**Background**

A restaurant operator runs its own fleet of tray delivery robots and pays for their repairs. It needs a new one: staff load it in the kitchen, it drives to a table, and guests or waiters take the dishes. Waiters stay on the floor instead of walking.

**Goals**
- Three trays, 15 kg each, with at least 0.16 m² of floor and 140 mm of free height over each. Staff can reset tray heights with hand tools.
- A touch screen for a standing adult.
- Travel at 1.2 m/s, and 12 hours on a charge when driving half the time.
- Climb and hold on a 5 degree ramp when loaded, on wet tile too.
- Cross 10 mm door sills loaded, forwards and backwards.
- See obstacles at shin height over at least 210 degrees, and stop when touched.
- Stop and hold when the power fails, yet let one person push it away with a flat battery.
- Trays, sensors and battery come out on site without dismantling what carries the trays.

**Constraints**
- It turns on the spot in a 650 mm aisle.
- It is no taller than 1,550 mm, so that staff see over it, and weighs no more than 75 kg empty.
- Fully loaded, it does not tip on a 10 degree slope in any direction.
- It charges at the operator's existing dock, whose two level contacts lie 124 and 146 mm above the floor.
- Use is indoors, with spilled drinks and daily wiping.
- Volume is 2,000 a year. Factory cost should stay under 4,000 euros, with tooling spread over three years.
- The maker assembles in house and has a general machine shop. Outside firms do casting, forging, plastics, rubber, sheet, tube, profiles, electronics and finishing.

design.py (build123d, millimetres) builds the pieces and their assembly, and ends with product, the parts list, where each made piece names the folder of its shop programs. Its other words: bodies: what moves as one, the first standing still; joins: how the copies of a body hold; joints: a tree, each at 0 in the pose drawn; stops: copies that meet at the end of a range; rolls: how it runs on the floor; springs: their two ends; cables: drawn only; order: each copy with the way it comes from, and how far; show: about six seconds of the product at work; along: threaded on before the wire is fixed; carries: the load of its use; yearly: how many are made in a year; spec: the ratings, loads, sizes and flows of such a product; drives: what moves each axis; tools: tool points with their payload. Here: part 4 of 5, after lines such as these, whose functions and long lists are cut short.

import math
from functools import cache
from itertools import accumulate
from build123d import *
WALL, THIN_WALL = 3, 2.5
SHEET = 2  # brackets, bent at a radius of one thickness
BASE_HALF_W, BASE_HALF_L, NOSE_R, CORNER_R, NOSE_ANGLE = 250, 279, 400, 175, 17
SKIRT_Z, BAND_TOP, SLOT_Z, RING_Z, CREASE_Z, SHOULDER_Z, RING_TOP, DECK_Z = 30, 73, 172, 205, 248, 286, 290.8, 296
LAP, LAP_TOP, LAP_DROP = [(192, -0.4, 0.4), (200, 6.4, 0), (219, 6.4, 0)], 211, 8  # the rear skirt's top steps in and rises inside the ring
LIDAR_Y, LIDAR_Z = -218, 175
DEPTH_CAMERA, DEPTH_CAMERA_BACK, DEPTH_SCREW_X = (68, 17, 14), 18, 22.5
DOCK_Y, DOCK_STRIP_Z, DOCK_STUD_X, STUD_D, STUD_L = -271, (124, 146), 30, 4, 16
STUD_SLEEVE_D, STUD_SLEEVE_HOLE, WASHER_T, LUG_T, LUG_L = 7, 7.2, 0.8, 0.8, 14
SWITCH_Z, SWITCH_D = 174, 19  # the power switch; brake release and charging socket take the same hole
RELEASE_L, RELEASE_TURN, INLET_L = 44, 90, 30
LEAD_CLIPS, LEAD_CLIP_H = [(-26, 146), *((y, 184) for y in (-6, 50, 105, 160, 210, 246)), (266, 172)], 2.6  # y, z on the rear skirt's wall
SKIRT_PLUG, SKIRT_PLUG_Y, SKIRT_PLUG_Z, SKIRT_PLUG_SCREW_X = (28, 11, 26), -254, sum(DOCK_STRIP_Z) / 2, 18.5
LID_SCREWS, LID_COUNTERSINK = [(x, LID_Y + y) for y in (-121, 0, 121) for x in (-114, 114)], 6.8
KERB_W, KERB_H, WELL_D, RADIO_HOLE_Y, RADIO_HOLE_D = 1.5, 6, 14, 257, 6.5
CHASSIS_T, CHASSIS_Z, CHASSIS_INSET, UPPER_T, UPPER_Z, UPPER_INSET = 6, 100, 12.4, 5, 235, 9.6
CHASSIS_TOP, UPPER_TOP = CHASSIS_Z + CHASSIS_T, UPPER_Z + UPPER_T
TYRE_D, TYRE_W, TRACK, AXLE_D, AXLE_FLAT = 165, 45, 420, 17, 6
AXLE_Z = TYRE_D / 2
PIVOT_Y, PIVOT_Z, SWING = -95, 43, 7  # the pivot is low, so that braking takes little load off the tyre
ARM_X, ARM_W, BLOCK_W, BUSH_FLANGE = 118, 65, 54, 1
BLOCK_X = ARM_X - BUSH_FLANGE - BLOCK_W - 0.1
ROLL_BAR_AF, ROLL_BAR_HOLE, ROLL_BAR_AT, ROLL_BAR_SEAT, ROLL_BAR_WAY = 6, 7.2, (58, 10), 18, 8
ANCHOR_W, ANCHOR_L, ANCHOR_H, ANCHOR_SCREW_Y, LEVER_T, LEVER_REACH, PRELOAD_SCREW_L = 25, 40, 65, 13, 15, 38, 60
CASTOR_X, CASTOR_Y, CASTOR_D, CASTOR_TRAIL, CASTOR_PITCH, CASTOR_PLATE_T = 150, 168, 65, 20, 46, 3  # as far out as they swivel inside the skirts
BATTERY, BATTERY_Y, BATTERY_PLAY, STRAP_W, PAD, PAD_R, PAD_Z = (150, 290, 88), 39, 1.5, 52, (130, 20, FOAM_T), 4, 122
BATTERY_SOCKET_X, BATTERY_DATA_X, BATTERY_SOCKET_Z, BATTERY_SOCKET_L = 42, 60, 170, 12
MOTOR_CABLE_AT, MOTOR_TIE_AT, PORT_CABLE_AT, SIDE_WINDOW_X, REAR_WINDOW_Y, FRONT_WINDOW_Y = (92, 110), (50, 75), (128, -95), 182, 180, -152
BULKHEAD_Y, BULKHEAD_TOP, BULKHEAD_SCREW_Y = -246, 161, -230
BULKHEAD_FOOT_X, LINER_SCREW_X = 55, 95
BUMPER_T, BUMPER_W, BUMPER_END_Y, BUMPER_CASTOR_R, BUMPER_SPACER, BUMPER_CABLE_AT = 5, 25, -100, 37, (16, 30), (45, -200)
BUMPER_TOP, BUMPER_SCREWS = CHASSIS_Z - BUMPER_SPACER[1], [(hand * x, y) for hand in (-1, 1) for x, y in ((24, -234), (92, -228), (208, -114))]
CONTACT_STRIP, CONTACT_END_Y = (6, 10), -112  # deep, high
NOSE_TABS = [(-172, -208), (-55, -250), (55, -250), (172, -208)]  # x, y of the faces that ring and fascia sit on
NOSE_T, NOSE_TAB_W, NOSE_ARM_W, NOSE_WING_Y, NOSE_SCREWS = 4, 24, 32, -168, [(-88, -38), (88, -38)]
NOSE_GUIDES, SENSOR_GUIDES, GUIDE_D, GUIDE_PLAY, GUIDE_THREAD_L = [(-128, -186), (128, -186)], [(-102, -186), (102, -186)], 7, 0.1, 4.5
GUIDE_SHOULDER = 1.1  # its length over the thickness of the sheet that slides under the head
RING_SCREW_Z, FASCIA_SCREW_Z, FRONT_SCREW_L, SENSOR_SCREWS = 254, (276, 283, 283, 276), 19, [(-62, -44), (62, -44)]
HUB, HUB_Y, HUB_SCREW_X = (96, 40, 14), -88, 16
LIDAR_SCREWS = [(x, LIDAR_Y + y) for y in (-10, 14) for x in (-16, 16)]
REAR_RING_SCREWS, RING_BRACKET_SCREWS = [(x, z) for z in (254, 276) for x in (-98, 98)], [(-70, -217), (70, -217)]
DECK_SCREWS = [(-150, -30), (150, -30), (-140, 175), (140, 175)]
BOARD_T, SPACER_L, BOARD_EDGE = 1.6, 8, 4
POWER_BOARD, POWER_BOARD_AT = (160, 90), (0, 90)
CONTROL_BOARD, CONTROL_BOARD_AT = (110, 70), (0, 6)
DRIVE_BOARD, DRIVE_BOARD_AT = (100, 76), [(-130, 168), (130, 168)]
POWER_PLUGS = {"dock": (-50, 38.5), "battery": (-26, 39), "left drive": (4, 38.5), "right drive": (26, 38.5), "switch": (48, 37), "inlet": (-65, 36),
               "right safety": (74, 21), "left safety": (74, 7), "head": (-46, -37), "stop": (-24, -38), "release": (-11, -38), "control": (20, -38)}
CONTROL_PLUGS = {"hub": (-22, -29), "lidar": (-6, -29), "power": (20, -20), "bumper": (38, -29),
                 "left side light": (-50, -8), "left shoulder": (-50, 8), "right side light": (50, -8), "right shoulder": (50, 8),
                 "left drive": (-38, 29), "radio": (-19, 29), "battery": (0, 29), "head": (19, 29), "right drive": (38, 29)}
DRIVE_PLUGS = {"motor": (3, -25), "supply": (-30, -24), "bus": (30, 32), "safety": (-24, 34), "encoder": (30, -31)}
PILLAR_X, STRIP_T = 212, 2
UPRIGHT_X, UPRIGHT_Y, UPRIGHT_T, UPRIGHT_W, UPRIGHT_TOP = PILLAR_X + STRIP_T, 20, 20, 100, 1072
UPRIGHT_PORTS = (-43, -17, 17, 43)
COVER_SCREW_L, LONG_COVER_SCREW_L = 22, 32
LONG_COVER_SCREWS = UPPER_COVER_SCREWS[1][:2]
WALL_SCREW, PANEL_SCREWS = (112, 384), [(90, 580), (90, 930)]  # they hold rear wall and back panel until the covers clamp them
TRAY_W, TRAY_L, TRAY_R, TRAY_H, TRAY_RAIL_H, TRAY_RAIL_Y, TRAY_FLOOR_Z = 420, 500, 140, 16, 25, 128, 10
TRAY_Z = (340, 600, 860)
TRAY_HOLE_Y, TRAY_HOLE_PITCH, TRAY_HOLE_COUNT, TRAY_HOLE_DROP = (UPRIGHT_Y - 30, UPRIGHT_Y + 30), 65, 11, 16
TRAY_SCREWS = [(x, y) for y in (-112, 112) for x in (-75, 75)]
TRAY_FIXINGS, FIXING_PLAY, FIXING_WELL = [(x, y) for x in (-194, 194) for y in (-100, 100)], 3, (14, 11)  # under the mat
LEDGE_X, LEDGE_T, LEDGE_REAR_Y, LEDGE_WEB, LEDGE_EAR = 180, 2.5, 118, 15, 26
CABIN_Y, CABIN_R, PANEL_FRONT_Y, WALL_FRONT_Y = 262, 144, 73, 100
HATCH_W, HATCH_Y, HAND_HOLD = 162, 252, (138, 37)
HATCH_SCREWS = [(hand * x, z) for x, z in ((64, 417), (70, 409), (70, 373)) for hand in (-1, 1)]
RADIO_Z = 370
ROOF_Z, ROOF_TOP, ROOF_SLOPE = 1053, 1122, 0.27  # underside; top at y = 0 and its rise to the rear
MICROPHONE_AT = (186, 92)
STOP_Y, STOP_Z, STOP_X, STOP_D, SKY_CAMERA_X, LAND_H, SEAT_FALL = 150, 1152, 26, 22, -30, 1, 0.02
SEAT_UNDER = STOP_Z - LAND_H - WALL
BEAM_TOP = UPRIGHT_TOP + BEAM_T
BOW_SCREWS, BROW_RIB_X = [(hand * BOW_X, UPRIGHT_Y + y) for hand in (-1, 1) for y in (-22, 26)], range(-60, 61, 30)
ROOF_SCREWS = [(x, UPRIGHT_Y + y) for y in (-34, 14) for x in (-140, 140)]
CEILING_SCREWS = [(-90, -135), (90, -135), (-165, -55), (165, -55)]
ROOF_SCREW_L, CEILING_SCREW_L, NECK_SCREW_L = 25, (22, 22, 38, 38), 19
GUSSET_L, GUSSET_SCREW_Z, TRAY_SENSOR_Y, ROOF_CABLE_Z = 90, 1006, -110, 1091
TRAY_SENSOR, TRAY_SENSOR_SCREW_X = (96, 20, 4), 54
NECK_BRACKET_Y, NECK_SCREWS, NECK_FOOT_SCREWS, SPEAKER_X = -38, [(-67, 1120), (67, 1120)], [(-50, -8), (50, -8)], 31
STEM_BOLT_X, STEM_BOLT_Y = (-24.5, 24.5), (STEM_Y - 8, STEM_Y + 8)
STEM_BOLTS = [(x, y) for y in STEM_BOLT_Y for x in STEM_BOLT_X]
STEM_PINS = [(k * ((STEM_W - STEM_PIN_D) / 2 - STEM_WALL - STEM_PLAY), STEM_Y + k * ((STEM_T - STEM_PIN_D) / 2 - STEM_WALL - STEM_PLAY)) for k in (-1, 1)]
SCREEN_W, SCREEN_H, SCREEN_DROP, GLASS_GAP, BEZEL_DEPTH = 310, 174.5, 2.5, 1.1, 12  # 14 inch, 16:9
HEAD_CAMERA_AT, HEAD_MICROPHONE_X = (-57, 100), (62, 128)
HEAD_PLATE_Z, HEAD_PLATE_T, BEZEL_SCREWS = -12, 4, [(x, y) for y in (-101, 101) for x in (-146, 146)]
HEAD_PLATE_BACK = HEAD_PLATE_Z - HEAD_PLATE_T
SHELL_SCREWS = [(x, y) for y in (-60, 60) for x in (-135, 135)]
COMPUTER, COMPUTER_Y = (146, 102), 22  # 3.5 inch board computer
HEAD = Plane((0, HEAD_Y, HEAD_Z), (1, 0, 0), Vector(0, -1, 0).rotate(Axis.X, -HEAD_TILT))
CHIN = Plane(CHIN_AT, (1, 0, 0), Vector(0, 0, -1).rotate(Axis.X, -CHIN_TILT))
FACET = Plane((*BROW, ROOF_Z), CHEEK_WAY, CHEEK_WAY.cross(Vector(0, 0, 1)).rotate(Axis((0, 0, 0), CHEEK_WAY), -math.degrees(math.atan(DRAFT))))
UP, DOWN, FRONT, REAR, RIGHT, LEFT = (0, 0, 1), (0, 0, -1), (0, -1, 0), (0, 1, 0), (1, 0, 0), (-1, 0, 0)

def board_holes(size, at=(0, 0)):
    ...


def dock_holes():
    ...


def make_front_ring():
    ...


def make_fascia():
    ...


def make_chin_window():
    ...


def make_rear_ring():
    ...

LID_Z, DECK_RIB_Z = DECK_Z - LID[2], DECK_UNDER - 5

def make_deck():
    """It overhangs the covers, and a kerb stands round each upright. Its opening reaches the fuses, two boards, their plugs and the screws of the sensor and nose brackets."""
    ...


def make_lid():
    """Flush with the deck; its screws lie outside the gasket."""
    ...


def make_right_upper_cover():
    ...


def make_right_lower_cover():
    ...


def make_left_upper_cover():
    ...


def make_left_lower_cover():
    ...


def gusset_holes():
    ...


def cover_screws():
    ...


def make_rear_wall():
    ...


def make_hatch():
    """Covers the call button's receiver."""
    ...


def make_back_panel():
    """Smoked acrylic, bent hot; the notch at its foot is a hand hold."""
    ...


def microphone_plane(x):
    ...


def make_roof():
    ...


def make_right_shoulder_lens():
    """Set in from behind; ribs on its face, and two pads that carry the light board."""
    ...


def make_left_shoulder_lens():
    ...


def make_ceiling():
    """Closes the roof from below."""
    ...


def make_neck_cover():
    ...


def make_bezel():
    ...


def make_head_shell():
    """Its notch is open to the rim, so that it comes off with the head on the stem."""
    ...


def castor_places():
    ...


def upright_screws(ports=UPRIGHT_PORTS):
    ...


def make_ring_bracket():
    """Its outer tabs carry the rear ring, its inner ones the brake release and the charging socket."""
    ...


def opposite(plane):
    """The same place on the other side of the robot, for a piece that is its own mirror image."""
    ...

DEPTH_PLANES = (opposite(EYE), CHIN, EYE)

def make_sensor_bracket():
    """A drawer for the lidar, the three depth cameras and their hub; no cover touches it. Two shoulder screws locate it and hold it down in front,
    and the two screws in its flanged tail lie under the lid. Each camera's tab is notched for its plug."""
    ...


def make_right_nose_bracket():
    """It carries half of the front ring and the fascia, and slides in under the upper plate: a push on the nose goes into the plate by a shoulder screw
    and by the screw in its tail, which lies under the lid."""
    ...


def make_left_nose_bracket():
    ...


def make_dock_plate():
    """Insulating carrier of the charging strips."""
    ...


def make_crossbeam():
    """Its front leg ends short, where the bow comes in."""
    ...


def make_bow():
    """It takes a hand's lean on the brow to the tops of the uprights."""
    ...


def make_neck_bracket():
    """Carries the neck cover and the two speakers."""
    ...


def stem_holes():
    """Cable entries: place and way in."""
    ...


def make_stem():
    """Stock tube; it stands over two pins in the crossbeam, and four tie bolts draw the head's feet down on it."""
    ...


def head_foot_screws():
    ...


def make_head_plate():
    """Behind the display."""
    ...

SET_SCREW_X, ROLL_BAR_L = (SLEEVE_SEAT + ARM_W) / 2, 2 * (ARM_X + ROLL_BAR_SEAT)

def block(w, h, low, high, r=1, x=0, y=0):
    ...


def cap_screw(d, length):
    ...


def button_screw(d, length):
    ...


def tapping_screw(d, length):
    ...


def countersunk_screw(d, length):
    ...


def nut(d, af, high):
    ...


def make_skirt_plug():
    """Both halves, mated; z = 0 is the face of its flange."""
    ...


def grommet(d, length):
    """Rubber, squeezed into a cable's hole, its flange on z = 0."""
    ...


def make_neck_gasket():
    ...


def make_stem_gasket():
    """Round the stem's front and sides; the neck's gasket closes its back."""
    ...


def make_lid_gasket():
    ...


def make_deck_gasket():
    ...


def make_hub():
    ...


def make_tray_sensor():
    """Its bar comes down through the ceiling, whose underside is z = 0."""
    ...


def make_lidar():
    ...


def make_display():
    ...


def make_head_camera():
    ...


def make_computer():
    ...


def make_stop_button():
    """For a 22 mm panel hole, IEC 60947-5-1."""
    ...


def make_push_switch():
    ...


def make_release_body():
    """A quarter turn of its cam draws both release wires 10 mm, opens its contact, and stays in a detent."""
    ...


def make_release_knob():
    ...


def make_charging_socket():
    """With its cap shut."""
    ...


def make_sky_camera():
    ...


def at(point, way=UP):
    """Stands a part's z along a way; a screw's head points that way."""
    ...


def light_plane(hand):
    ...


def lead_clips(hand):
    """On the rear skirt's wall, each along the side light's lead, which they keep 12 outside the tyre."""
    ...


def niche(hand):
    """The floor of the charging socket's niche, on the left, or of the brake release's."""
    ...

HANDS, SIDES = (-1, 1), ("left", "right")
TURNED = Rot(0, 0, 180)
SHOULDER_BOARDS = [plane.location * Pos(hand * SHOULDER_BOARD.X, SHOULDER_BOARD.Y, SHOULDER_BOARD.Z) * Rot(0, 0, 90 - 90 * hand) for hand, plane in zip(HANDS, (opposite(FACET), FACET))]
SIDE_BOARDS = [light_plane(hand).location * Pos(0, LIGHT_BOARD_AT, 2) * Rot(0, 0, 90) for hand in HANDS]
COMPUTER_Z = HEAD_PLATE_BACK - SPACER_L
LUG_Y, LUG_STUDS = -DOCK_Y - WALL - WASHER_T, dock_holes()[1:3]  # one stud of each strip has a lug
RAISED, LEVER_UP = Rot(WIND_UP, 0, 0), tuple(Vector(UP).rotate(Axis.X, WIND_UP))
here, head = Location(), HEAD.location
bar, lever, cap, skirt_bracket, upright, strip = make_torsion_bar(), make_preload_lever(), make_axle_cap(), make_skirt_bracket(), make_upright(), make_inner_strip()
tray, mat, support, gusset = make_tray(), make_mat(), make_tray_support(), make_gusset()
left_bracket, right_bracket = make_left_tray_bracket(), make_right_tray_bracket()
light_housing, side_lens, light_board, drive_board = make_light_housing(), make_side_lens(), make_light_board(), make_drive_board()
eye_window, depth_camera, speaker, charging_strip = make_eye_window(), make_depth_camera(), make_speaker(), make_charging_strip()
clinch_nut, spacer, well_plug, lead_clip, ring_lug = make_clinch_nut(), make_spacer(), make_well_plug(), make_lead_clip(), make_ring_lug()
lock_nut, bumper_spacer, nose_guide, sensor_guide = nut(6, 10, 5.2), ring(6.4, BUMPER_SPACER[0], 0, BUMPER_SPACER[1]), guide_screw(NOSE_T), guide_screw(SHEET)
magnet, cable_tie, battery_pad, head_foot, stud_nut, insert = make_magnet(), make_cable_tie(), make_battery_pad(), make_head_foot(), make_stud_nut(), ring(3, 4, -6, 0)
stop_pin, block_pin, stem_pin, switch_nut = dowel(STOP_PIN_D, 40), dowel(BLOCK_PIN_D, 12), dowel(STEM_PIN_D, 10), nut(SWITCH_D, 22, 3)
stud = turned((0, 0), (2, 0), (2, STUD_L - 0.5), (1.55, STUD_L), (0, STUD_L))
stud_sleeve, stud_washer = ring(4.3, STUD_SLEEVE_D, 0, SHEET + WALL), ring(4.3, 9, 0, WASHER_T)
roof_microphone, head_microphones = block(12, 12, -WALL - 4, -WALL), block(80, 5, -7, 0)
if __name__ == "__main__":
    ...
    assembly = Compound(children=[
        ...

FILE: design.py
        *[at((x, BULKHEAD_SCREW_Y, BULKHEAD_TOP - SHEET), DOWN) * tapping_screw(3.5, 9.5) for x in (-LINER_SCREW_X, LINER_SCREW_X)],  # Liner screw
        TURNED * make_dock_plate(),  # Dock plate-1
        *[Plane((0, SHEET - DOCK_Y, z), RIGHT, REAR).location * charging_strip for z in DOCK_STRIP_Z],  # Charging strip
        *[at((x, 2 * SHEET - DOCK_Y, z), FRONT) * stud for x, z in dock_holes()],  # Stud
        *[at((x, SHEET - DOCK_Y, z), FRONT) * stud_sleeve for x, z in dock_holes()],  # Stud sleeve
        *[at((x, -DOCK_Y - WALL, z), FRONT) * stud_washer for x, z in dock_holes()],  # Stud washer
        *[Plane((x, LUG_Y, z), (-x, 0, 0), FRONT).location * ring_lug for x, z in LUG_STUDS],  # Ring lug
        *[at((x, LUG_Y - (LUG_T if (x, z) in LUG_STUDS else 0), z), FRONT) * stud_nut for x, z in dock_holes()],  # Stud nut
        at((0, -DOCK_Y, SWITCH_Z), REAR) * make_push_switch(),  # Power switch-1
        at((0, -DOCK_Y - WALL, SWITCH_Z), FRONT) * switch_nut,  # Switch nut-1
        *[plane.location * lead_clip for hand in HANDS for plane in lead_clips(hand)],  # Lead clip
        Plane((0, -SKIRT_PLUG_Y, SKIRT_PLUG_Z), RIGHT, FRONT).location * make_skirt_plug(),  # Skirt plug-1
        *[at((hand * SKIRT_PLUG_SCREW_X, -SKIRT_PLUG_Y - SHEET, SKIRT_PLUG_Z), FRONT) * tapping_screw(2.9, 9.5) for hand in HANDS],  # Plug screw
        *[light_plane(hand).location * light_housing for hand in HANDS],  # Light housing
        *[light_plane(hand).location * Pos(0, 0, 2) * side_lens for hand in HANDS],  # Side lens
        *[place * light_board for place in SIDE_BOARDS + SHOULDER_BOARDS],  # Light board
        here * make_sensor_bracket(),  # Sensor bracket-1
        *[Pos(x, y, UPPER_TOP) * sensor_guide for x, y in SENSOR_GUIDES],  # Sensor guide
        *[Pos(x, y, UPPER_TOP + SHEET) * button_screw(5, 8) for x, y in SENSOR_SCREWS + [(x, -y) for x, y in RING_BRACKET_SCREWS]],  # Bracket screw
        Pos(0, LIDAR_Y) * make_lidar(),  # Lidar-1
        *[Pos(x, y, UPPER_TOP + SHEET) * button_screw(3, 6) for x, y in LIDAR_SCREWS],  # Lidar screw
        *[plane.location * depth_camera for plane in DEPTH_PLANES],  # Depth camera
        *[plane.location * at((x, 0, -DEPTH_CAMERA_BACK - SHEET), DOWN) * button_screw(3, 6) for plane in DEPTH_PLANES for x in (-DEPTH_SCREW_X, DEPTH_SCREW_X)],  # Camera screw
        Pos(0, HUB_Y, UPPER_TOP + SHEET) * make_hub(),  # Hub-1
        *[at((hand * HUB_SCREW_X, HUB_Y, UPPER_TOP), DOWN) * button_screw(3, 6) for hand in HANDS],  # Hub screw
        here * make_left_nose_bracket(),  # Left nose bracket-1
        here * make_right_nose_bracket(),  # Right nose bracket-1
        *[at((x, y, UPPER_Z), DOWN) * nose_guide for x, y in NOSE_GUIDES],  # Nose guide
        *[Pos(x, y, UPPER_TOP) * button_screw(5, 10) for x, y in NOSE_SCREWS],  # Nose screw
        here * make_front_ring(),  # Front ring-1
        here * make_fascia(),  # Fascia-1
        *[plane.location * eye_window for plane in DEPTH_PLANES[::2]],  # Eye window
        CHIN.location * make_chin_window(),  # Chin window-1
        *[at((x, y + NOSE_T, RING_SCREW_Z), REAR) * tapping_screw(3.5, FRONT_SCREW_L) for x, y in NOSE_TABS],  # Front ring screw
        *[at((x, y + NOSE_T, z), REAR) * tapping_screw(2.9, FRONT_SCREW_L) for (x, y), z in zip(NOSE_TABS, FASCIA_SCREW_Z)],  # Fascia screw
        TURNED * make_ring_bracket(),  # Ring bracket-1
        TURNED * make_rear_ring(),  # Rear ring-1
        *[TURNED * at((x, BULKHEAD_Y + SHEET, z), REAR) * tapping_screw(3.5, 9.5) for x, z in REAR_RING_SCREWS],  # Rear ring screw
        niche(-1).location * make_charging_socket(),  # Charging socket-1
        niche(1).location * make_release_body(),  # Release body-1
        niche(1).location * make_release_knob(),  # Release knob-1
        *[niche(hand).location * at((0, 0, -WALL - SHEET), DOWN) * switch_nut for hand in HANDS],  # Switch nut
        here * make_deck(),  # Deck-1
        *[Pos(x, y, UPPER_TOP + THIN_WALL) * button_screw(4, 8) for x, y in DECK_SCREWS],  # Deck screw
        *[Pos(x, y, DECK_Z) * well_plug for x, y in DECK_SCREWS],  # Well plug
        here * make_deck_gasket(),  # Deck gasket-1
        Pos(0, RADIO_HOLE_Y, DECK_Z) * grommet(RADIO_HOLE_D, WALL),  # Small grommet-1
        *[Pos(x, y, LID_Z) * insert for x, y in LID_SCREWS],  # Insert
        here * make_lid(),  # Lid-1
        here * make_lid_gasket(),  # Lid gasket-1
        *[Pos(x, y, DECK_Z) * countersunk_screw(3, 8) for x, y in LID_SCREWS],  # Lid screw
        *[Pos(hand * (UPRIGHT_X + UPRIGHT_T / 2), UPRIGHT_Y) * Rot(0, 0, 90 - 90 * hand) * upright for hand in HANDS],  # Upright
        *[at((x, y, UPPER_Z), DOWN) * button_screw(8, 20) for x, y in upright_screws()],  # Upright screw
        here * make_crossbeam(),  # Crossbeam-1
        here * make_bow(),  # Bow-1
        *[Pos(x, y, BEAM_TOP) * button_screw(6, 16) for x, y in BOW_SCREWS],  # Bow screw
        *[Pos(x, y, BEAM_TOP) * button_screw(8, 20) for x, y in upright_screws(UPRIGHT_PORTS[1:3])],  # Upright screw
        *[Pos(x, 0) * strip for x in (-UPRIGHT_X, PILLAR_X)],  # Inner strip
        here * make_left_lower_cover(),  # Left lower cover-1
        here * make_right_lower_cover(),  # Right lower cover-1
        here * make_left_upper_cover(),  # Left upper cover-1
        here * make_right_upper_cover(),  # Right upper cover-1
        *[at((hand * PILLAR_X, y, z), (-hand, 0, 0)) * tapping_screw(3.5, COVER_SCREW_L) for hand in HANDS for y, z in cover_screws() if (y, z) not in LONG_COVER_SCREWS],  # Cover screw
        *[at((hand * PILLAR_X, y, z), (-hand, 0, 0)) * tapping_screw(3.5, LONG_COVER_SCREW_L) for hand in HANDS for y, z in LONG_COVER_SCREWS],  # Long cover screw
        here * make_rear_wall(),  # Rear wall-1
        here * make_hatch(),  # Hatch-1
        *[at((x, HATCH_Y, z), FRONT) * tapping_screw(2.9, 9.5) for x, z in HATCH_SCREWS],  # Hatch screw
        Plane((0, CABIN_Y + 0.08, RADIO_Z), RIGHT, FRONT).location * block(60, 40, 0, 6),  # Call receiver-1
        here * make_back_panel(),  # Back panel-1
        *[at((hand * (UPRIGHT_X + WALL + 0.19), *WALL_SCREW), (hand, 0, 0)) * button_screw(3, 5) for hand in HANDS],  # Panel screw
        *[at((hand * (UPRIGHT_X + WALL), y, z), (hand, 0, 0)) * button_screw(3, 5) for hand in HANDS for y, z in PANEL_SCREWS],  # Panel screw
        *[Pos(0, 0, z) * tray for z in TRAY_Z],  # Tray
        *[Pos(0, 0, z + TRAY_FLOOR_Z) * mat for z in TRAY_Z],  # Mat
        *[Pos(0, 0, z) * support for z in TRAY_Z],  # Tray support
        *[at((x, y, z - SHEET), DOWN) * tapping_screw(3.5, 9.5) for z in TRAY_Z for x, y in TRAY_SCREWS],  # Tray screw
        *[Pos(0, 0, z) * left_bracket for z in TRAY_Z],  # Left tray bracket
        *[Pos(0, 0, z) * right_bracket for z in TRAY_Z],  # Right tray bracket
        *[at((x, y, z - SHEET - LEDGE_T), DOWN) * clinch_nut for z in TRAY_Z for x, y in TRAY_FIXINGS],  # Clinch nut
        *[at((hand * (PILLAR_X - LEDGE_T), y, z - TRAY_HOLE_DROP), (-hand, 0, 0)) * button_screw(5, 12) for hand in HANDS for z in TRAY_Z for y in TRAY_HOLE_Y],  # Support screw
        *[Pos(x, y, z + WALL) * button_screw(5, 10) for z in TRAY_Z for x, y in TRAY_FIXINGS],  # Tray fixing screw
        here * make_roof(),  # Roof-1
        *[at((x, y, UPRIGHT_TOP), DOWN) * tapping_screw(3.5, ROOF_SCREW_L) for x, y in ROOF_SCREWS],  # Roof screw
        opposite(FACET).location * make_left_shoulder_lens(),  # Left shoulder lens-1
        FACET.location * make_right_shoulder_lens(),  # Right shoulder lens-1
        *[microphone_plane(hand * MICROPHONE_AT[0]).location * roof_microphone for hand in HANDS],  # Roof microphone
        Pos(STOP_X, STOP_Y, STOP_Z) * make_stop_button(),  # Stop button-1
        at((STOP_X, STOP_Y, SEAT_UNDER), DOWN) * nut(STOP_D, 27, 5),  # Stop nut-1
        Pos(SKY_CAMERA_X, STOP_Y, STOP_Z) * make_sky_camera(),  # Ceiling camera-1
        here * make_ceiling(),  # Ceiling-1
        *[at((x, y, ROOF_Z), DOWN) * tapping_screw(3.5, CEILING_SCREW_L[0]) for x, y in CEILING_SCREWS[:2]],  # Ceiling screw
        *[at((x, y, ROOF_Z), DOWN) * tapping_screw(3.5, CEILING_SCREW_L[2]) for x, y in CEILING_SCREWS[2:]],  # Long ceiling screw
        Pos(0, TRAY_SENSOR_Y, ROOF_Z) * make_tray_sensor(),  # Tray sensor-1
        *[at((hand * TRAY_SENSOR_SCREW_X, TRAY_SENSOR_Y, ROOF_Z), DOWN) * cap_screw(4, 8) for hand in HANDS],  # Tray sensor screw
        *[Pos(hand * PILLAR_X, UPRIGHT_Y) * Rot(0, 0, 90 - 90 * hand) * gusset for hand in HANDS],  # Gusset
        *[at((hand * (PILLAR_X - 3), y, z), (-hand, 0, 0)) * button_screw(5, 12) for hand in HANDS for y, z in gusset_holes()],  # Gusset screw
        here * make_neck_bracket(),  # Neck bracket-1
        *[Pos(x, y, BEAM_TOP + SHEET) * clinch_nut for x, y in NECK_FOOT_SCREWS],  # Clinch nut
        *[at((x, y, UPRIGHT_TOP), DOWN) * button_screw(5, 8) for x, y in NECK_FOOT_SCREWS],  # Neck foot screw
        here * make_neck_cover(),  # Neck cover-1
        here * make_neck_gasket(),  # Neck gasket-1
        here * make_stem_gasket(),  # Stem gasket-1
        *[at((x, NECK_BRACKET_Y + SHEET, z), REAR) * tapping_screw(3.5, NECK_SCREW_L) for x, z in NECK_SCREWS],  # Neck screw
        *[Plane((hand * SPEAKER_X, NECK_BRACKET_Y + SHEET, NECK_SCREWS[0][1]), RIGHT, REAR).location * speaker for hand in HANDS],  # Speaker
        here * make_stem(),  # Stem-1
        *[Pos(x, y, UPRIGHT_TOP) * stem_pin for x, y in STEM_PINS],  # Stem pin
        *[at((x, y, UPRIGHT_TOP), DOWN) * cap_screw(5, 100) for x, y in STEM_BOLTS],  # Tie bolt
        head * make_head_plate(),  # Head plate-1
        *[Pos(x, 0) * head_foot for x in STEM_BOLT_X],  # Head foot
        *[head * Pos(x, y, HEAD_PLATE_Z) * button_screw(5, 12) for x, y in head_foot_screws()],  # Head foot screw
        head * make_bezel(),  # Bezel-1
        head * Pos(0, -SCREEN_DROP) * make_display(),  # Display-1
        head * make_head_camera(),  # Head camera-1
        *[head * at((x, y, HEAD_PLATE_BACK), DOWN) * tapping_screw(2.9, 13) for x, y in BEZEL_SCREWS],  # Bezel screw
        *[head * Pos(hand * sum(HEAD_MICROPHONE_X) / 2, -103.5, HEAD_PLATE_BACK) * head_microphones for hand in HANDS],  # Head microphones
        *[head * at((x, y, HEAD_PLATE_BACK), DOWN) * spacer for x, y in board_holes(COMPUTER, (0, COMPUTER_Y))],  # Spacer

        head * Pos(0, COMPUTER_Y, COMPUTER_Z) * Rot(0, 180, 0) * make_computer(),  # Computer-1
        *[head * at((x, y, COMPUTER_Z - BOARD_T), DOWN) * button_screw(3, 6) for x, y in board_holes(COMPUTER, (0, COMPUTER_Y))],  # Board screw
        head * make_head_shell(),  # Head shell-1
        *[head * at((x, y, HEAD_PLATE_BACK - 2.2), DOWN) * button_screw(3, 6) for x, y in SHELL_SCREWS],  # Shell screw
    ])


# ---------------------------------------------------------------- the product

def copies(name, first, last=None):
    """Copies 1 to first, or first to last."""
    return [f"{name}-{k}" for k in (range(first, last + 1) if last else range(1, first + 1))]


def put(names, way=None, travel=40):
    return {"put": [names] if isinstance(names, str) else names, **({"from": list(way), "travel": travel} if way else {})}


def from_cabin(names, hand):
    """In from the front, then sideways into a pillar."""
    return {"put": names, "path": [[-hand * 50, 0, 0], [0, 0, -8], [0, -420, 0]]}


def group(name, steps, way, travel):
    return [{"group": name, "steps": steps}, put("@" + name, way, travel)]


def made(name, material, finish):
    return name, {"folder": name.lower().replace(" ", "_").replace("-", "_"), "material": material, "finish": finish}


def bought(name, what, finish, material, grams, **more):
    return name, {"bought": what, "finish": finish, "material": material, "grams": grams, **more}


def thread(d, pitch, start, end, male=False):
    return {"male": male, "d": d, "pitch": pitch, "from": list(start), "to": list(end)}


WHITE, GRAPHITE, BLACK, BLUE = "#f3f3f5 paint", "#3b3c3f plastic", "#151516 plastic", "#14c4f4 plastic"
STEEL, SHEET_STEEL, ALUMINIUM, EXTRUSION, POWDER = "mild steel S235", "steel DC01", "aluminium 5052-H32", "aluminium 6063-T6", "#202022 paint"
MOTOR = "6.5 inch brushless hub servo motor 24 V 250 W, 6.5 N m, with 1024-line encoder, Hall sensors, spring-applied brake 6 N m 24 V 8 W with hand release, two sealed 6003 bearings and soft-tread tyre, friction at least 0.45 on wet tile"
CASTOR = "swivel plate castor 65 mm, polyurethane wheel, 50 kg"
RELEASE = "quarter-turn twin Bowden control with detent, 19 mm, sealed, with a normally closed interlock switch 36 V 1 A"

pieces = dict([
    made("Front skirt", "ABS", WHITE), made("Rear skirt", "ABS", WHITE), made("Front ring", "ABS", WHITE), made("Rear ring", "ABS", WHITE),
    *(made(f"{hand} {part} cover", "ABS", WHITE) for hand in ("Left", "Right") for part in ("lower", "upper")),
    made("Bumper band", "ABS", "#38393a plastic"), made("Port insert", "acrylic", "#58595b plastic"), made("Slot liner", "ABS", "#7a7b7d plastic"),
    made("Light housing", "ABS", GRAPHITE), made("Side lens", "PC", BLUE), made("Left shoulder lens", "PC", BLUE), made("Right shoulder lens", "PC", BLUE),
    made("Fascia", "PC-ABS", "#45474e plastic"), made("Eye window", "acrylic", "#242426 plastic"), made("Chin window", "acrylic", "#242426 plastic"),
    made("Deck", "ABS", "#0c0c0d plastic"), made("Rear wall", "ABS", "#6b6b6d plastic"), made("Hatch", "ABS", "#2a2a2c plastic"),
    made("Back panel", "acrylic", "#393c3e plastic"), made("Tray", "PC-ABS", "#2f3031 plastic"), made("Mat", "silicone", "#3a3c3d plastic"),
    made("Roof", "PC-ABS", "#34363a plastic"), made("Neck cover", "PC-ABS", "#45464a plastic"), made("Bezel", "PC-ABS", "#252525 plastic"), made("Head shell", "PC-ABS", "#252525 plastic"),
    made("Dock plate", "ABS", BLACK), made("Charging strip", "brass C260", "nickel"), made("Battery pad", "foam", "black foam"), made("Buffer", "rubber NR", "black rubber"),
    made("Chassis plate", STEEL, POWDER), made("Upper plate", STEEL, POWDER), made("Post", "free-cutting steel 11SMnPb30", "zinc steel"),
    *(made(name, SHEET_STEEL, "zinc steel") for name in ("Bulkhead", "Ring bracket", "Sensor bracket", "Battery cradle", "Battery strap", "Battery stop", "Neck bracket")),
    *(made(name, ALUMINIUM, "#46484b paint") for name in ("Inner strip", "Ceiling")), made("Tray support", ALUMINIUM, POWDER), made("Lid", ALUMINIUM, "#0c0c0d paint"),
    *(made(name, STEEL, POWDER) for name in ("Left tray bracket", "Right tray bracket", "Bumper bar")),
    *(made(name, STEEL, "zinc steel") for name in ("Skirt bracket", "Left nose bracket", "Right nose bracket")),
    made("Crossbeam", ALUMINIUM, "aluminium"), made("Head plate", ALUMINIUM, "aluminium"), made("Head foot", ALUMINIUM, "aluminium"),
    made("Upright", EXTRUSION, "aluminium"), made("Gusset", EXTRUSION, POWDER), made("Stem", EXTRUSION, POWDER), made("Bow", EXTRUSION, "aluminium"),
    *(made(name, "aluminium 6061-T6", "aluminium") for name in ("Left arm", "Right arm", "Pivot block", "Bar anchor")),
    made("Pivot sleeve", "steel C45", "blackened steel"), *(made(name, "alloy steel 42CrMo4", "blackened steel") for name in ("Torsion bar", "Anti-roll bar")),
    *(made(name, "structural steel S355", "zinc steel") for name in ("Preload lever", "Axle cap")),
    *(made(name, "FR4", "green") for name in ("Power board", "Control board", "Drive board")), made("Light board", "FR4", "white"),
    bought("Motor axle", MOTOR, "steel", "steel C45", 150), bought("Motor stator", MOTOR, "steel", "electrical steel M400-50A", 950),
    bought("Motor winding", MOTOR, "copper", "copper", 480), bought("Motor encoder", MOTOR, "green plastic", "FR4", 30),
    bought("Motor bearing inner ring", MOTOR, "steel", "bearing steel 100Cr6", 14), bought("Motor bearing outer ring", MOTOR, "steel", "bearing steel 100Cr6", 25),
    bought("Motor rotor", MOTOR, "aluminium", "aluminium A380", 510), bought("Motor back iron", MOTOR, "steel", STEEL, 270), bought("Motor magnets", MOTOR, "nickel", "steel", 170),
    bought("Motor cover", MOTOR, "aluminium", "aluminium A380", 130), bought("Motor tyre", MOTOR, "black rubber", "rubber", 480),
    bought("Motor brake", MOTOR, "steel", "steel", 230), bought("Motor brake disc", MOTOR, "steel", "steel", 70),
    bought("Castor plate", CASTOR, "zinc steel", "steel", 130), bought("Castor fork", CASTOR, "zinc steel", "steel", 150), bought("Castor wheel", CASTOR, "#4a4a4c plastic", "TPU", 80),
    bought("Battery", "lithium-ion battery pack 25.2 V 50 Ah (7S10P of 21700 cells) to IEC 62619, with protection board, thermistor and CAN charge gauge", "#1f6fb5 plastic", "ABS", 6000),
    bought("Bush", "flanged polymer plain bearing 16 x 18 x 12", "#55565a plastic", "acetal (POM)", 2),
    bought("Grommet", "push-in cable grommet 16 x 3", "black rubber", "rubber", 0.6), bought("Long grommet", "push-in cable grommet 16 x 5", "black rubber", "rubber", 0.8),
    bought("Large grommet", "push-in cable grommet 22 x 6", "black rubber", "rubber", 1.2), bought("Small grommet", "push-in cable grommet 6.5 x 3", "black rubber", "rubber", 0.2),
    bought("Well plug", "push-in sealing plug 11 mm", "black rubber", "silicone", 0.7),
    bought("Cable tie", "stand-off cable tie with M4 stud", BLACK, "PA6", 1, threads=[thread(4, 0.7, (0, 0, 0), (0, 0, -6), True)]),
    bought("Lid gasket", "closed-cell foam tape 6 x 3, self-adhesive", "black foam", "foam", 3), bought("Deck gasket", "soft EPDM foam sealing tape 4 x 3, self-adhesive", "black foam", "foam", 3),
    bought("Stud sleeve", "round spacer 4.3 x 7 x 5", "nickel", "brass C360", 1), bought("Ring lug", "crimp ring terminal M4, 1.5 mm2, 19 A", "nickel", "copper", 1),
    bought("Skirt plug", "sealed, keyed and latched 8-way wire-to-wire connector 13 A, flange mount", BLACK, "PA6", 18),
    *(bought(name, "closed-cell foam tape 6 x 3, self-adhesive", "black foam", "foam", 0.5) for name in ("Neck gasket", "Stem gasket")),
    bought("Lead clip", "self-adhesive cable clip 2 mm", BLACK, "PA6", 0.2), bought("Bumper spacer", "round spacer 6.4 x 16 x 30", "zinc steel", "steel", 40),
    bought("Contact strip", "contact strip switch in an EPDM bumper profile 6 x 10, self-adhesive, with 8k2 end resistor", "black rubber", "rubber EPDM", 35),
    *(bought(name, "contact strip switch in an EPDM bumper profile 6 x 10, self-adhesive, with 8k2 end resistor", "black rubber", "rubber EPDM", 25)
      for name in ("Left rear strip", "Right rear strip")),
    *(bought(name, f"low-head shoulder screw M5, shoulder {GUIDE_D} x {GUIDE_SHOULDER * t:g}", "zinc steel", "steel", 4, threads=[thread(5, 0.8, (0, 0, 0), (0, 0, -GUIDE_THREAD_L), True)])
      for name, t in (("Nose guide", NOSE_T), ("Sensor guide", SHEET))),
    bought("Hub", "four-port USB 3 hub 5 Gbit/s, self-powered, 5 V 1 W", BLACK, "aluminium", 80, threads=[thread(3, 0.5, (x, 0, 0), (x, 0, 6)) for x in (-HUB_SCREW_X, HUB_SCREW_X)]),
    bought("Spacer", "hexagon spacer M3 x 8, male and female", "brass", "brass C360", 2, threads=[thread(3, 0.5, (0, 0, 0), (0, 0, -4.5), True), thread(3, 0.5, (0, 0, SPACER_L), (0, 0, SPACER_L - 6))]),
    bought("Lidar", "2D time-of-flight lidar 905 nm, 25 m, 5 V 2 W", BLACK, "PC", 140, threads=[thread(3, 0.5, (x, y - LIDAR_Y, UPPER_TOP), (x, y - LIDAR_Y, UPPER_TOP - 6)) for x, y in LIDAR_SCREWS]),
    bought("Depth camera", "colour and depth camera, USB 3, 5 V 2 W", BLACK, "aluminium", 40,
           threads=[thread(3, 0.5, (x, 0, -DEPTH_CAMERA_BACK), (x, 0, 6 - DEPTH_CAMERA_BACK)) for x in (-DEPTH_SCREW_X, DEPTH_SCREW_X)]),
    bought("Port camera", "fisheye camera module, USB, 5 V 1 W", "#2c2c2e plastic", "PC", 15), bought("Head camera", "camera module with light sensor, USB, 5 V 1 W", "#3d3f45 plastic", "PC", 4),
    bought("Ceiling camera", "infrared camera module, USB, 5 V 1 W", BLACK, "PC", 15),
    bought("Tray sensor", "tray camera bar, USB, 5 V 1 W", BLACK, "PC", 25,
           threads=[thread(4, 0.7, (x, 0, SHEET), (x, 0, SHEET + 7.5)) for x in (-TRAY_SENSOR_SCREW_X, TRAY_SENSOR_SCREW_X)]),
    bought("Display", "14 inch 1920 x 1080 touch display, eDP, 12 V 5 W", "#25263a plastic", "glass", 520),
    bought("Computer", "3.5 inch eight-core board computer with USB 3, Wi-Fi, 4G, audio amplifier and heat sink, 12 V 12 W", "aluminium", "aluminium", 240),
    bought("Speaker", "box speaker 4 ohm 3 W", BLACK, "ABS", 35), bought("Roof microphone", "MEMS microphone module", BLACK, "ABS", 1),
    bought("Head microphones", "twin MEMS microphone bar", BLACK, "ABS", 4), bought("Call receiver", "call button radio receiver 5 V 0.2 W", BLACK, "ABS", 15),
    bought("Stop button", "emergency stop switch 22 mm, two normally closed contacts, 24 V 3 A", "#d21f1a plastic", "PA6", 45, threads=[thread(STOP_D, 1, (0, 0, 0), (0, 0, -14), True)]),
    bought("Stop nut", "panel nut M22 x 1", BLACK, "PA6", 3, threads=[thread(STOP_D, 1, (0, 0, 0), (0, 0, 5))]),
    *(bought(*unit, threads=[thread(SWITCH_D, 1, (0, 0, 0), (0, 0, -12), True)])
      for unit in (("Power switch", "sealed latching push switch 19 mm, 36 V 5 A", "stainless steel", "stainless steel 304", 25), ("Release body", RELEASE, "nickel", "zinc", 60),
                   ("Charging socket", "sealed two-pole charging socket 19 mm with cap, 36 V 10 A", BLACK, "PA6", 15))),
    bought("Release knob", RELEASE, "#e0b010 plastic", "PA6", 8),
    bought("Switch nut", "panel nut M19 x 1", "nickel", "brass C360", 4, threads=[thread(SWITCH_D, 1, (0, 0, 0), (0, 0, 3))]),
    *((name, {"bought": size}) for size, names in {
        "ISO7380 M3x5": ["Panel screw"], "ISO7380 M3x6": ["Board screw", "Lidar screw", "Camera screw", "Hub screw", "Shell screw"], "ISO7380 M4x8": ["Deck screw", "Rear skirt screw"],
        "ISO7380 M5x8": ["Bracket screw", "Skirt bracket screw", "Neck foot screw", "Battery stop screw"], "ISO7380 M5x10": ["Strap screw", "Bulkhead screw", "Tray fixing screw", "Nose screw"],
        "ISO7380 M5x12": ["Head foot screw"], "ISO7380 M6x10": ["Castor screw"], "ISO7380 M6x16": ["Post screw", "Bow screw"], "ISO7380 M8x20": ["Upright screw"],
        "ISO4762 M4x8": ["Tray sensor screw"], "ISO4762 M5x100": ["Tie bolt"], "ISO4762 M6x12": ["Block screw"], "ISO4762 M6x20": ["Cap screw"], "ISO4762 M6x70": ["Anchor screw"],
        "ISO4762 M6x40": ["Bumper screw"], "ISO4017 M6x60": ["Preload screw"], "ISO4032 M6": ["Lock nut"], "ISO10511 M4": ["Stud nut"], "ISO7089 M4": ["Stud washer"], "ISO4026 M5x8": ["Set screw"],
        "TAPPING 2.9x8": ["Port camera screw"], "TAPPING 2.9x9.5": ["Hatch screw", "Plug screw"], "TAPPING 2.9x13": ["Bezel screw"], "TAPPING 2.9x19": ["Fascia screw"],
        "TAPPING 3.5x9.5": ["Skirt screw", "Liner screw", "Rear ring screw", "Tray screw"], "TAPPING 3.5x19": ["Front ring screw", "Neck screw"],
        "TAPPING 3.5x22": ["Ceiling screw"], "TAPPING 3.5x25": ["Roof screw"], "TAPPING 3.5x38": ["Long ceiling screw"],
        "ISO2338 4x10": ["Stem pin"], "ISO2338 5x12": ["Block pin"], "ISO2338 10x40": ["Stop pin"],
        "DIN6799 12": ["Clip"], "CLINCH M5": ["Clinch nut"], "STUD M4x16": ["Stud"], "INSERT M3x6": ["Insert"], "MAGNET 10x5": ["Magnet"]}.items() for name in names),
    *((name, {"bought": size, "finish": "blackened steel"}) for name, size in (("Cover screw", "TAPPING 3.5x22"), ("Long cover screw", "TAPPING 3.5x32"),
                                                                           ("Support screw", "ISO7380 M5x12"), ("Gusset screw", "ISO7380 M5x12"), ("Lid screw", "ISO10642 M3x8"))),
])

bodies, joints, stops, springs, drives, order = {"frame": []}, [], [], [], [], []
joins = [["Bumper band-1", "Front skirt-1", "glue"], ["Port insert-1", "Front skirt-1", "glue"], ["Chin window-1", "Front ring-1", "glue"],  # adhesive tape and gaskets
         ["Battery pad-1", "Battery cradle-1", "glue"], ["Battery pad-2", "Battery stop-1", "glue"], ["Lid gasket-1", "Lid-1", "glue"],
         ["Call receiver-1", "Rear wall-1", "glue"], ["Deck gasket-1", "Deck-1", "glue"], ["Contact strip-1", "Bumper bar-1", "glue"],
         ["Left rear strip-1", "Rear skirt-1", "glue"], ["Right rear strip-1", "Rear skirt-1", "glue"],
         ["Neck gasket-1", "Roof-1", "glue"], ["Stem gasket-1", "Stem-1", "glue"],
         ["Ceiling camera-1", "Roof-1", "glue"], ["Display-1", "Bezel-1", "glue"], ["Head camera-1", "Bezel-1", "glue"]]
joins += [[f"Mat-{k}", f"Tray-{k}", "rests"] for k in (1, 2, 3)]
joins += [[clip_, "Rear skirt-1", "glue"] for clip_ in copies("Lead clip", 2 * len(LEAD_CLIPS))]
joins += [[f"Stud-{k + 1}", f"Charging strip-{k // 2 + 1}", "press"] for k in range(4)]
tray_brackets = [f"{name.title()} tray bracket-{k}" for k in (1, 2, 3) for name in SIDES]
joins += [[f"Clinch nut-{2 * k + n}", sheet, "press"] for k, sheet in enumerate(["Bulkhead-1", *tray_brackets, "Neck bracket-1"]) for n in (1, 2)]
joins += [[seal, "Deck-1", "press"] for seal in [*copies("Well plug", 4), "Small grommet-1"]]
joins += [[pin_, "Crossbeam-1", "press"] for pin_ in copies("Stem pin", 2)]
joins += [[insert_, "Deck-1", "press"] for insert_ in copies("Insert", 6)]  # they are set in hot
for k, (cover, plate) in enumerate((("Front skirt-1", "Chassis plate-1"), ("Rear skirt-1", "Chassis plate-1"), ("Rear ring-1", "Upper plate-1"))):
    joins += [join for magnet_ in copies("Magnet", 2 * k + 1, 2 * k + 2) for join in ([magnet_, cover, "glue"], [magnet_, plate, "magnet"])]
joins += [[f"Grommet-{k + 1}", wall, "press"] for k, wall in enumerate(["Crossbeam-1"] * 2 + ["Neck bracket-1"] + ["Stem-1"] * 4)]
joins += [[grommet_, "Upper plate-1", "press"] for grommet_ in copies("Long grommet", 2)]
joins += [[f"Large grommet-{k + 1}", wall, "press"] for k, wall in enumerate(["Chassis plate-1"] * 3 + ["Upper plate-1"])]

suspension, motors = [put("Bar anchor-1")], []
for k, (hand, name) in enumerate(zip(HANDS, SIDES), 1):
    arm, out, inward, pair = f"{name.title()} arm-1", (hand, 0, 0), (-hand, 0, 0), (2 * k - 1, 2 * k)
    fixed = [f"Motor {part}-{k}" for part in ("axle", "stator", "winding", "encoder", "brake")] + copies("Motor bearing inner ring", *pair)
    turning = [f"Motor {part}-{k}" for part in ("rotor", "back iron", "magnets", "cover", "tyre", "brake disc")] + copies("Motor bearing outer ring", *pair)
    bodies[f"{name} arm"] = [arm, f"Pivot sleeve-{k}", f"Clip-{k}", f"Stop pin-{k}", f"Set screw-{k + 2}", f"Set screw-{k + 4}", f"Axle cap-{k}", *copies("Cap screw", 4 * k - 3, 4 * k), *fixed]
    bodies[f"{name} wheel"] = turning
    joints += [{"name": f"{name} suspension", "type": "hinge", "on": "frame", "moves": f"{name} arm", "at": [hand * (BLOCK_X + BLOCK_W / 2), PIVOT_Y, PIVOT_Z], "axis": RIGHT,
                "range": [-SWING, SWING]},
               {"name": f"{name} wheel", "type": "hinge", "on": f"{name} arm", "moves": f"{name} wheel", "at": [hand * TRACK / 2, 0, AXLE_Z], "axis": RIGHT}]
    stops += [{"joint": f"{name} suspension", "at": angle, "between": [f"Stop pin-{k}", f"Buffer-{n}"]} for angle, n in zip((SWING, -SWING), pair)]
    springs.append({"copy": f"Torsion bar-{k}", "from": ["frame", [hand * (ANCHOR_W + LEVER_T) / 2, PIVOT_Y, PIVOT_Z]], "to": [f"{name} arm", [hand * (ARM_X + SET_SCREW_X), PIVOT_Y, PIVOT_Z]]})
    drives.append({"joint": f"{name} wheel", "by": [f"Motor stator-{k}", f"Motor rotor-{k}"], "rated": 6.5, "peak": 13, "speed": 840, "brake": True})
    joins += [[f"Pivot sleeve-{k}", arm, "press"], [f"Stop pin-{k}", arm, "press"], [f"Clip-{k}", f"Pivot sleeve-{k}", "snap"]]
    joins += [[f"{part}-{n}", f"Pivot block-{k}", how] for part, how in (("Bush", "press"), ("Block pin", "press"), ("Buffer", "glue")) for n in pair]
    joins += [[f"Light housing-{k}", "Rear skirt-1", "glue"], [f"Side lens-{k}", f"Light housing-{k}", "glue"], [f"Light board-{k}", f"Light housing-{k}", "glue"],
              [f"Eye window-{k}", "Fascia-1", "glue"], [f"{name.title()} shoulder lens-1", "Roof-1", "glue"], [f"Light board-{k + 2}", f"{name.title()} shoulder lens-1", "glue"],
              [f"Roof microphone-{k}", "Roof-1", "glue"], [f"Speaker-{k}", "Neck bracket-1", "glue"], [f"Head microphones-{k}", "Head plate-1", "glue"]]
    # Each side is built on the bench, one socket at a time and in plain sight, and then pushed into the anchor.
    suspension += group(f"{name} side", [put(f"Pivot block-{k}"), put(f"Bush-{pair[0]}", LEFT), put(f"Bush-{pair[1]}", RIGHT), put(copies("Buffer", *pair), out), put(copies("Block pin", *pair), UP),
                                         *group(f"{name} swing arm", [put(arm), put([f"Pivot sleeve-{k}", f"Stop pin-{k}"], inward, 60)], out, 120), put(f"Clip-{k}", DOWN),
                                         put(f"Torsion bar-{k}", out, 190), put(f"Set screw-{k + 2}", DOWN),
                                         *group(f"{name} lever", [put(f"Preload lever-{k}"), *group(f"{name} preload screw", [put(f"Preload screw-{k}"), put(f"Lock nut-{k}", LEVER_UP, 60)],
                                                                                                    tuple(-Vector(LEVER_UP)), 70)], inward, 30),
                                         put(f"Set screw-{k}", DOWN)], out, 30)
    motors += [put(fixed + turning, DOWN, 130), put(f"Axle cap-{k}", DOWN, 90), put(copies("Cap screw", 4 * k - 3, 4 * k), DOWN, 100)]
roll_bar_ends = [[f"{name} arm", [hand * (ARM_X + ROLL_BAR_SEAT / 2), PIVOT_Y + ROLL_BAR_AT[0], PIVOT_Z + ROLL_BAR_AT[1]]] for hand, name in zip(HANDS, SIDES)]
springs.append({"copy": "Anti-roll bar-1", "from": roll_bar_ends[0], "to": roll_bar_ends[1]})
order += [put("Chassis plate-1"), put(copies("Post", 4) + copies("Large grommet", 3), UP), put(copies("Post screw", 4) + copies("Cable tie", 2), DOWN),
          *group("suspension", suspension, DOWN, 60), put(copies("Block screw", 8) + copies("Anchor screw", 2), DOWN, 90),
          put("Anti-roll bar-1", RIGHT, 400), put(copies("Set screw", 5, 6), DOWN), *motors]

for k, (x, y) in enumerate(castor_places(), 1):
    bodies[f"castor fork {k}"], bodies[f"castor wheel {k}"] = [f"Castor fork-{k}"], [f"Castor wheel-{k}"]
    joints += [{"name": f"castor swivel {k}", "type": "hinge", "on": "frame", "moves": f"castor fork {k}", "at": [x, y, 89], "axis": UP},
               {"name": f"castor wheel {k}", "type": "hinge", "on": f"castor fork {k}", "moves": f"castor wheel {k}", "at": [x, y + CASTOR_TRAIL, CASTOR_D / 2], "axis": RIGHT}]
    order += [put([f"Castor {part}-{k}" for part in ("plate", "fork", "wheel")], DOWN, 110)]

bodies["release knob"] = ["Release knob-1"]
joints.append({"name": "brake release", "type": "hinge", "on": "frame", "moves": "release knob", "at": niche(1).origin, "axis": REAR, "range": [0, RELEASE_TURN],
               "holds_by": ["Release knob-1", "Release body-1"]})

into_head = tuple(-HEAD.z_dir)
order += [put(copies("Castor screw", 16), DOWN, 110), put(copies("Bumper spacer", 6), DOWN, 110),
          *group("bumper", [put("Bumper bar-1"), put("Contact strip-1", FRONT, 170)], DOWN, 80), put(copies("Bumper screw", 6), DOWN, 110),
          *group("cradle", [put("Battery cradle-1"), put("Battery pad-1", REAR, 310)], UP, 140),
          put("Battery strap-1", UP, 140), put(copies("Strap screw", 4), UP, 140),
          put(copies("Spacer", 8), UP, 140), put(copies("Drive board", 2), UP, 140), put(copies("Board screw", 8), UP, 140),
          put(copies("Skirt bracket", 2), UP, 140), put(copies("Skirt bracket screw", 4), UP, 140)]
order += group("front skirt", [put("Front skirt-1"), put(copies("Magnet", 2), REAR, 140), put(["Bumper band-1", "Port insert-1"], FRONT, 170), put("Port camera-1", REAR, 250), put(copies("Port camera screw", 2), REAR, 250),
                               *group("front bulkhead", [put("Bulkhead-1"), put(copies("Clinch nut", 2), UP, 10), put("Slot liner-1", UP), put(copies("Liner screw", 2), DOWN, 70)], REAR, 260),
                               put(copies("Skirt screw", 4), REAR, 250)], FRONT, 280)
order += [put(copies("Bulkhead screw", 2), DOWN, 110)]
order += group("tower", [put("Upper plate-1"), put(copies("Upright", 2), UP), put(copies("Upright screw", 8) + copies("Long grommet", 2) + copies("Nose guide", 2), DOWN),
                         put(copies("Spacer", 9, 16) + ["Large grommet-4"] + copies("Sensor guide", 2), UP),
                         put(["Power board-1", "Control board-1"], UP), put(copies("Board screw", 9, 16), UP)], UP, 60)
order += [put(copies("Post screw", 5, 8), UP)]
order += group("rear ring", [put("Rear ring-1"), put(copies("Magnet", 5, 6), FRONT), put("Ring bracket-1", FRONT, 260), put(copies("Rear ring screw", 4), FRONT, 260),
                             put(["Release body-1", "Release knob-1"], REAR, 80), put("Charging socket-1", REAR, 70), put(copies("Switch nut", 2, 3), FRONT, 260)], REAR, 290)
order += [put(copies("Bracket screw", 3, 4), UP, 70), *group("deck", [put("Deck-1"), put(copies("Insert", 6) + ["Small grommet-1"], UP), put("Deck gasket-1", DOWN, 70)], UP, 860),
          put(copies("Deck screw", 4), UP, 70), put(copies("Well plug", 4), UP)]
for k, (hand, name) in enumerate(zip(HANDS, SIDES), 1):  # the tray brackets' screws fix each strip as soon as it stands
    inward = (-hand, 0, 0)
    order += [put(f"Inner strip-{k}", inward)]
    for n in (1, 2, 3):
        first_nut, first_screw = 4 * n + 2 * k - 3, 6 * k + 2 * n - 7
        order += group(f"{name} tray bracket {n}", [put(f"{name.title()} tray bracket-{n}"), put(copies("Clinch nut", first_nut, first_nut + 1), DOWN)], inward, 40)
        order += [put(copies("Support screw", first_screw, first_screw + 1), inward)]
order += [*group("crossbeam", [put("Crossbeam-1"), put(copies("Stem pin", 2) + copies("Grommet", 2) + copies("Cable tie", 3, 4), UP),
                              put("Bow-1", DOWN), put(copies("Bow screw", 4), UP)], UP, 40), put(copies("Upright screw", 9, 12), UP)]
order += group("rear wall", [put("Rear wall-1"), put("Call receiver-1", FRONT, 180), put("Hatch-1", FRONT, 180), put(copies("Hatch screw", len(HATCH_SCREWS)), FRONT, 180)], REAR, 200)
order += [put("Panel screw-1", LEFT), put("Panel screw-2", RIGHT), put("Back panel-1", REAR, 220), put(copies("Panel screw", 3, 4), LEFT), put(copies("Panel screw", 5, 6), RIGHT)]
order += group("roof", [put("Roof-1"),
                        *(step for k, (name, plane) in enumerate(zip(SIDES, (opposite(FACET), FACET)), 3)
                          for step in (put(f"{name.title()} shoulder lens-1", tuple(-plane.z_dir), 30), put(f"Light board-{k}", tuple(-plane.z_dir), 30))),
                        put(copies("Roof microphone", 2) + ["Ceiling camera-1"], DOWN, 110), put("Stop button-1", UP, 80), put("Stop nut-1", DOWN, 110)], UP, 70)
order += [put(copies("Roof screw", 4), DOWN, 90)]
order += group("stem", [put("Stem-1"), *(put(f"Grommet-{k}", tuple(-Vector(way)), 10) for k, (_, way) in enumerate(stem_holes(), 4)), put("Stem gasket-1", FRONT)], UP, 130)
order += [put("Neck gasket-1", UP)]
order += group("neck", [put("Neck bracket-1"), put(copies("Clinch nut", 15, 16), UP, 70), put(copies("Speaker", 2), REAR, 60), put("Grommet-3", FRONT),
                        put("Neck cover-1", FRONT, 120), put(copies("Neck screw", 2), REAR, 120)], UP, 130)
order += [put(copies("Neck foot screw", 2), DOWN)]
order += group("head", [put("Bezel-1"), put(["Display-1", "Head camera-1"], into_head),
                        *group("head plate", [put("Head plate-1"), put(copies("Head foot", 2) + copies("Head microphones", 2) + copies("Spacer", 17, 20), into_head),
                                              put(copies("Head foot screw", 4), tuple(HEAD.z_dir)),
                                              put("Computer-1", into_head, 50), put(copies("Board screw", 17, 20), into_head)], into_head, 40),
                        put(copies("Bezel screw", 4), into_head)], UP, 60)
# The computer's leads are plugged in with the head on the stem, and then the shell closes it.
order += [put(copies("Tie bolt", 4), DOWN, 130), {"put": ["Head shell-1"], "path": [tuple(-15 * HEAD.z_dir), (0, 30, 0), tuple(240 * HEAD.y_dir)]}, put(copies("Shell screw", 4), into_head, 50),
          *group("ceiling", [put("Ceiling-1"), put("Tray sensor-1", UP), put(copies("Tray sensor screw", 2), DOWN)], DOWN, 100), put(copies("Ceiling screw", 2) + copies("Long ceiling screw", 2), DOWN, 50)]
for k, (hand, name) in enumerate(zip(HANDS, SIDES), 1):
    count = len(cover_screws()) - len(LONG_COVER_SCREWS)
    order += [put(f"Gusset-{k}", FRONT, 300), from_cabin(copies("Gusset screw", 2 * k - 1, 2 * k), hand),
              put([f"{name.title()} lower cover-1", f"{name.title()} upper cover-1"], (hand, 0, 0), 60),
              from_cabin(copies("Cover screw", (k - 1) * count + 1, k * count) + copies("Long cover screw", 2 * k - 1, 2 * k), hand)]
# For service these go in last. A tray comes out by four screws under its mat, then the lid by six, then the nose by two and the sensor drawer by two.
# The rear skirt drops out of the ring and comes off, by four screws from outside and one plug, sprung a little at its lights; behind it are the battery's plugs and the two screws of its stop.
order += group("sensors", [put("Sensor bracket-1"), put("Lidar-1", DOWN), put(copies("Lidar screw", 4) + ["Hub-1"], UP, 60), put(copies("Hub screw", 2), DOWN),
                           *(step for k, plane in enumerate(DEPTH_PLANES, 1) for step in (put(f"Depth camera-{k}", tuple(plane.z_dir)), put(copies("Camera screw", 2 * k - 1, 2 * k), tuple(-plane.z_dir), 60)))],
               FRONT, 290)
order += [put(copies("Bracket screw", 2), UP, 70)]
order += group("nose", [put("Front ring-1"), put("Chin window-1", FRONT), put(["Left nose bracket-1", "Right nose bracket-1"], REAR, 260), put(copies("Front ring screw", 4), REAR, 260),
                        *group("fascia", [put("Fascia-1"), put(copies("Eye window", 2), FRONT)], FRONT, 260), put(copies("Fascia screw", 4), REAR, 260)], FRONT, 290)
order += [put(copies("Nose screw", 2), UP, 70)]
order += [put("Battery-1", REAR, 400), *group("battery stop", [put("Battery stop-1"), put("Battery pad-2", FRONT)], REAR, 110), put(copies("Battery stop screw", 2), UP, 200)]
skirt_steps = [put("Rear skirt-1"), put(["Left rear strip-1", "Right rear strip-1"], REAR, 350), put(copies("Magnet", 3, 4), FRONT, 100), put("Dock plate-1", REAR), put(copies("Stud sleeve", 4), REAR),
               *group("upper strip", [put("Charging strip-2"), put(copies("Stud", 3, 4), REAR)], REAR, 40),
               *group("lower strip", [put("Charging strip-1"), put(copies("Stud", 2), REAR)], REAR, 40),
               put(copies("Stud washer", 4), FRONT, 360), put(copies("Ring lug", 2), FRONT, 360), put(copies("Stud nut", 4), FRONT, 360),
               put("Power switch-1", REAR, 50), put("Switch nut-1", FRONT, 360),
               put("Skirt plug-1", FRONT, 360), put(copies("Plug screw", 2), FRONT, 360),
               *(put(f"Lead clip-{k}", tuple(plane.z_dir), 20) for k, plane in enumerate(lead_clips(-1) + lead_clips(1), 1))]
order += [{"group": "rear skirt", "steps": skirt_steps}, {"put": ["@rear skirt"], "path": [(0, 0, -LAP_DROP), (0, 380, 0)]}, put(copies("Rear skirt screw", 4), REAR)]
for k, hand in enumerate(HANDS, 1):
    facing_out = tuple(light_plane(hand).z_dir)
    order += group(f"side light {k}", [put(f"Light housing-{k}"), put(f"Light board-{k}", facing_out), put(f"Side lens-{k}", facing_out)], (hand, 0, 0), 40)
order += group("lid", [put("Lid-1"), put("Lid gasket-1", DOWN)], UP, 20)
order += [put(copies("Lid screw", 6), UP)]
for k in (1, 2, 3):
    fixings = (4 * k - 3, 4 * k)
    order += group(f"tray {k}", [put(f"Tray-{k}"), put(f"Tray support-{k}", DOWN), put(copies("Tray screw", *fixings), DOWN)], FRONT, 540)
    order += [put(copies("Tray fixing screw", *fixings), UP), {"put": [f"Mat-{k}"], "path": [(0, 0, 30), (0, -540, 0)]}]


def lead(d, colour, *path, moving=None, bend=3.5):
    """A cable along straight runs and bends of up to so many diameters; its start may ride on a moving body."""
    path = [Vector(p) for p in path]
    ways = [(b - a).normalized() for a, b in zip(path, path[1:])]
    shares = [0, *(math.tan(math.radians(a.get_angle(b)) / 2) for a, b in zip(ways, ways[1:])), 0]
    room = [((b - a).length - 0.6) / (shares[k] + shares[k + 1]) for k, (a, b) in enumerate(zip(path, path[1:]))]
    points = [(path[0], ways[0])]
    for k, (before, after) in enumerate(zip(ways, ways[1:]), 1):
        r = min(bend * d, room[k - 1], room[k])
        points.append((path[k] - before * r * shares[k], before))
        if shares[k] > 0.3:
            points.append((path[k] + (after - before).normalized() * r * (math.hypot(1, shares[k]) - 1), (before + after).normalized()))
        points.append((path[k] + after * r * shares[k], after))
    points.append((path[-1], ways[-1]))
    return {"d": d, "finish": f"{colour} rubber",
            "through": [[moving if moving and k < 2 else "frame", [round(v, 2) for v in p], [round(v, 3) for v in way]] for k, (p, way) in enumerate(points)]}


def plug(plugs, name, middle, base, rise):
    """From a board's upright socket straight up to a height, which leaves the plug room under the bend."""
    x, y = middle[0] + plugs[name][0], middle[1] + plugs[name][1]
    return [(x, y, base + SPACER_L + BOARD_T), (x, y, rise)]


def power(name, rise):
    return plug(POWER_PLUGS, name, POWER_BOARD_AT, UPPER_TOP, rise)


def power_edge(name):
    """From a socket that lies on the power board's rear edge, level to the rear window."""
    x, z = POWER_BOARD_AT[0] + POWER_PLUGS[name][0], UPPER_TOP + SPACER_L + BOARD_T + 4
    return [(x, POWER_BOARD_AT[1] + POWER_BOARD[1] / 2, z), (x, REAR_WINDOW_Y - 10, z)]


def control(name, rise):
    return plug(CONTROL_PLUGS, name, CONTROL_BOARD_AT, UPPER_TOP, rise)


def drive(k, name, rise):
    return plug(DRIVE_PLUGS, name, DRIVE_BOARD_AT[k], CHASSIS_TOP, rise)[::-1]


def to_hub(x, face):
    """Level into a socket in the hub's front (-1) or rear (1) face."""
    y, z = HUB_Y + face * HUB[1] / 2, UPPER_TOP + SHEET + HUB[2] / 2
    return [(x, y + face * 30, z), (x, y, z)]


def to_battery(x, y):
    return [(x, y, BATTERY_SOCKET_Z), (x, BATTERY_Y + BATTERY[1] / 2 + BATTERY_SOCKET_L, BATTERY_SOCKET_Z)]


def to_skirt(hand, x, out=0):
    """A service loop that lets the rear skirt be drawn back 150 before it is unplugged."""
    face, z = -SKIRT_PLUG_Y - SKIRT_PLUG[2], SKIRT_PLUG_Z - out / 2
    return [(hand * (130 + out), 220, 185 + out), (hand * (130 + out), 220, z), (x, face - 22 - out, z), (x, face, z)]


def into_plug(x, hand):
    """Down or up into the skirt's half of the plug."""
    y = -SKIRT_PLUG_Y - 6
    return [(x, y, SKIRT_PLUG_Z + hand * 19), (x, y, SKIRT_PLUG_Z + hand * SKIRT_PLUG[1] / 2)]


def from_axle(hand, across_, up):
    """Out of a motor's hollow axle and back through its tie to the foot of the grommet; across and up is the lead's place in the bundle."""
    (x, y), z, tie = MOTOR_CABLE_AT, AXLE_Z + up, hand * (MOTOR_TIE_AT[0] + across_)
    return [(hand * (TRACK / 2 - 8), across_, z), (tie, across_, z), (tie, y - across_, z), (hand * (x - up), y - across_, z)]


def from_bumper(off):
    """One of the contact strip's two cores, up through the chassis and beside the port camera's lead to the control board."""
    y, (x, rise_y) = CHASSIS_INSET - CONTACT_STRIP[0] / 2 - BASE_HALF_L, (PORT_CABLE_AT[0] - 4, PORT_CABLE_AT[1])
    over, socket_ = control("bumper", 274)[::-1]
    run = [(0, y, 84), (0, -220, 84), (*BUMPER_CABLE_AT, 84), (*BUMPER_CABLE_AT, 136), (x, -135, 136), (x, rise_y, 136), (x, rise_y, 274), over]
    return [(off, y, BUMPER_TOP + 2.5), *(Vector(p) + (off, 0, off) for p in run), Vector(socket_) + (off, 0, 0)]


def behind_niche(hand, length, x=0, z=0):
    return niche(hand).from_local_coords((-x, z, -length))
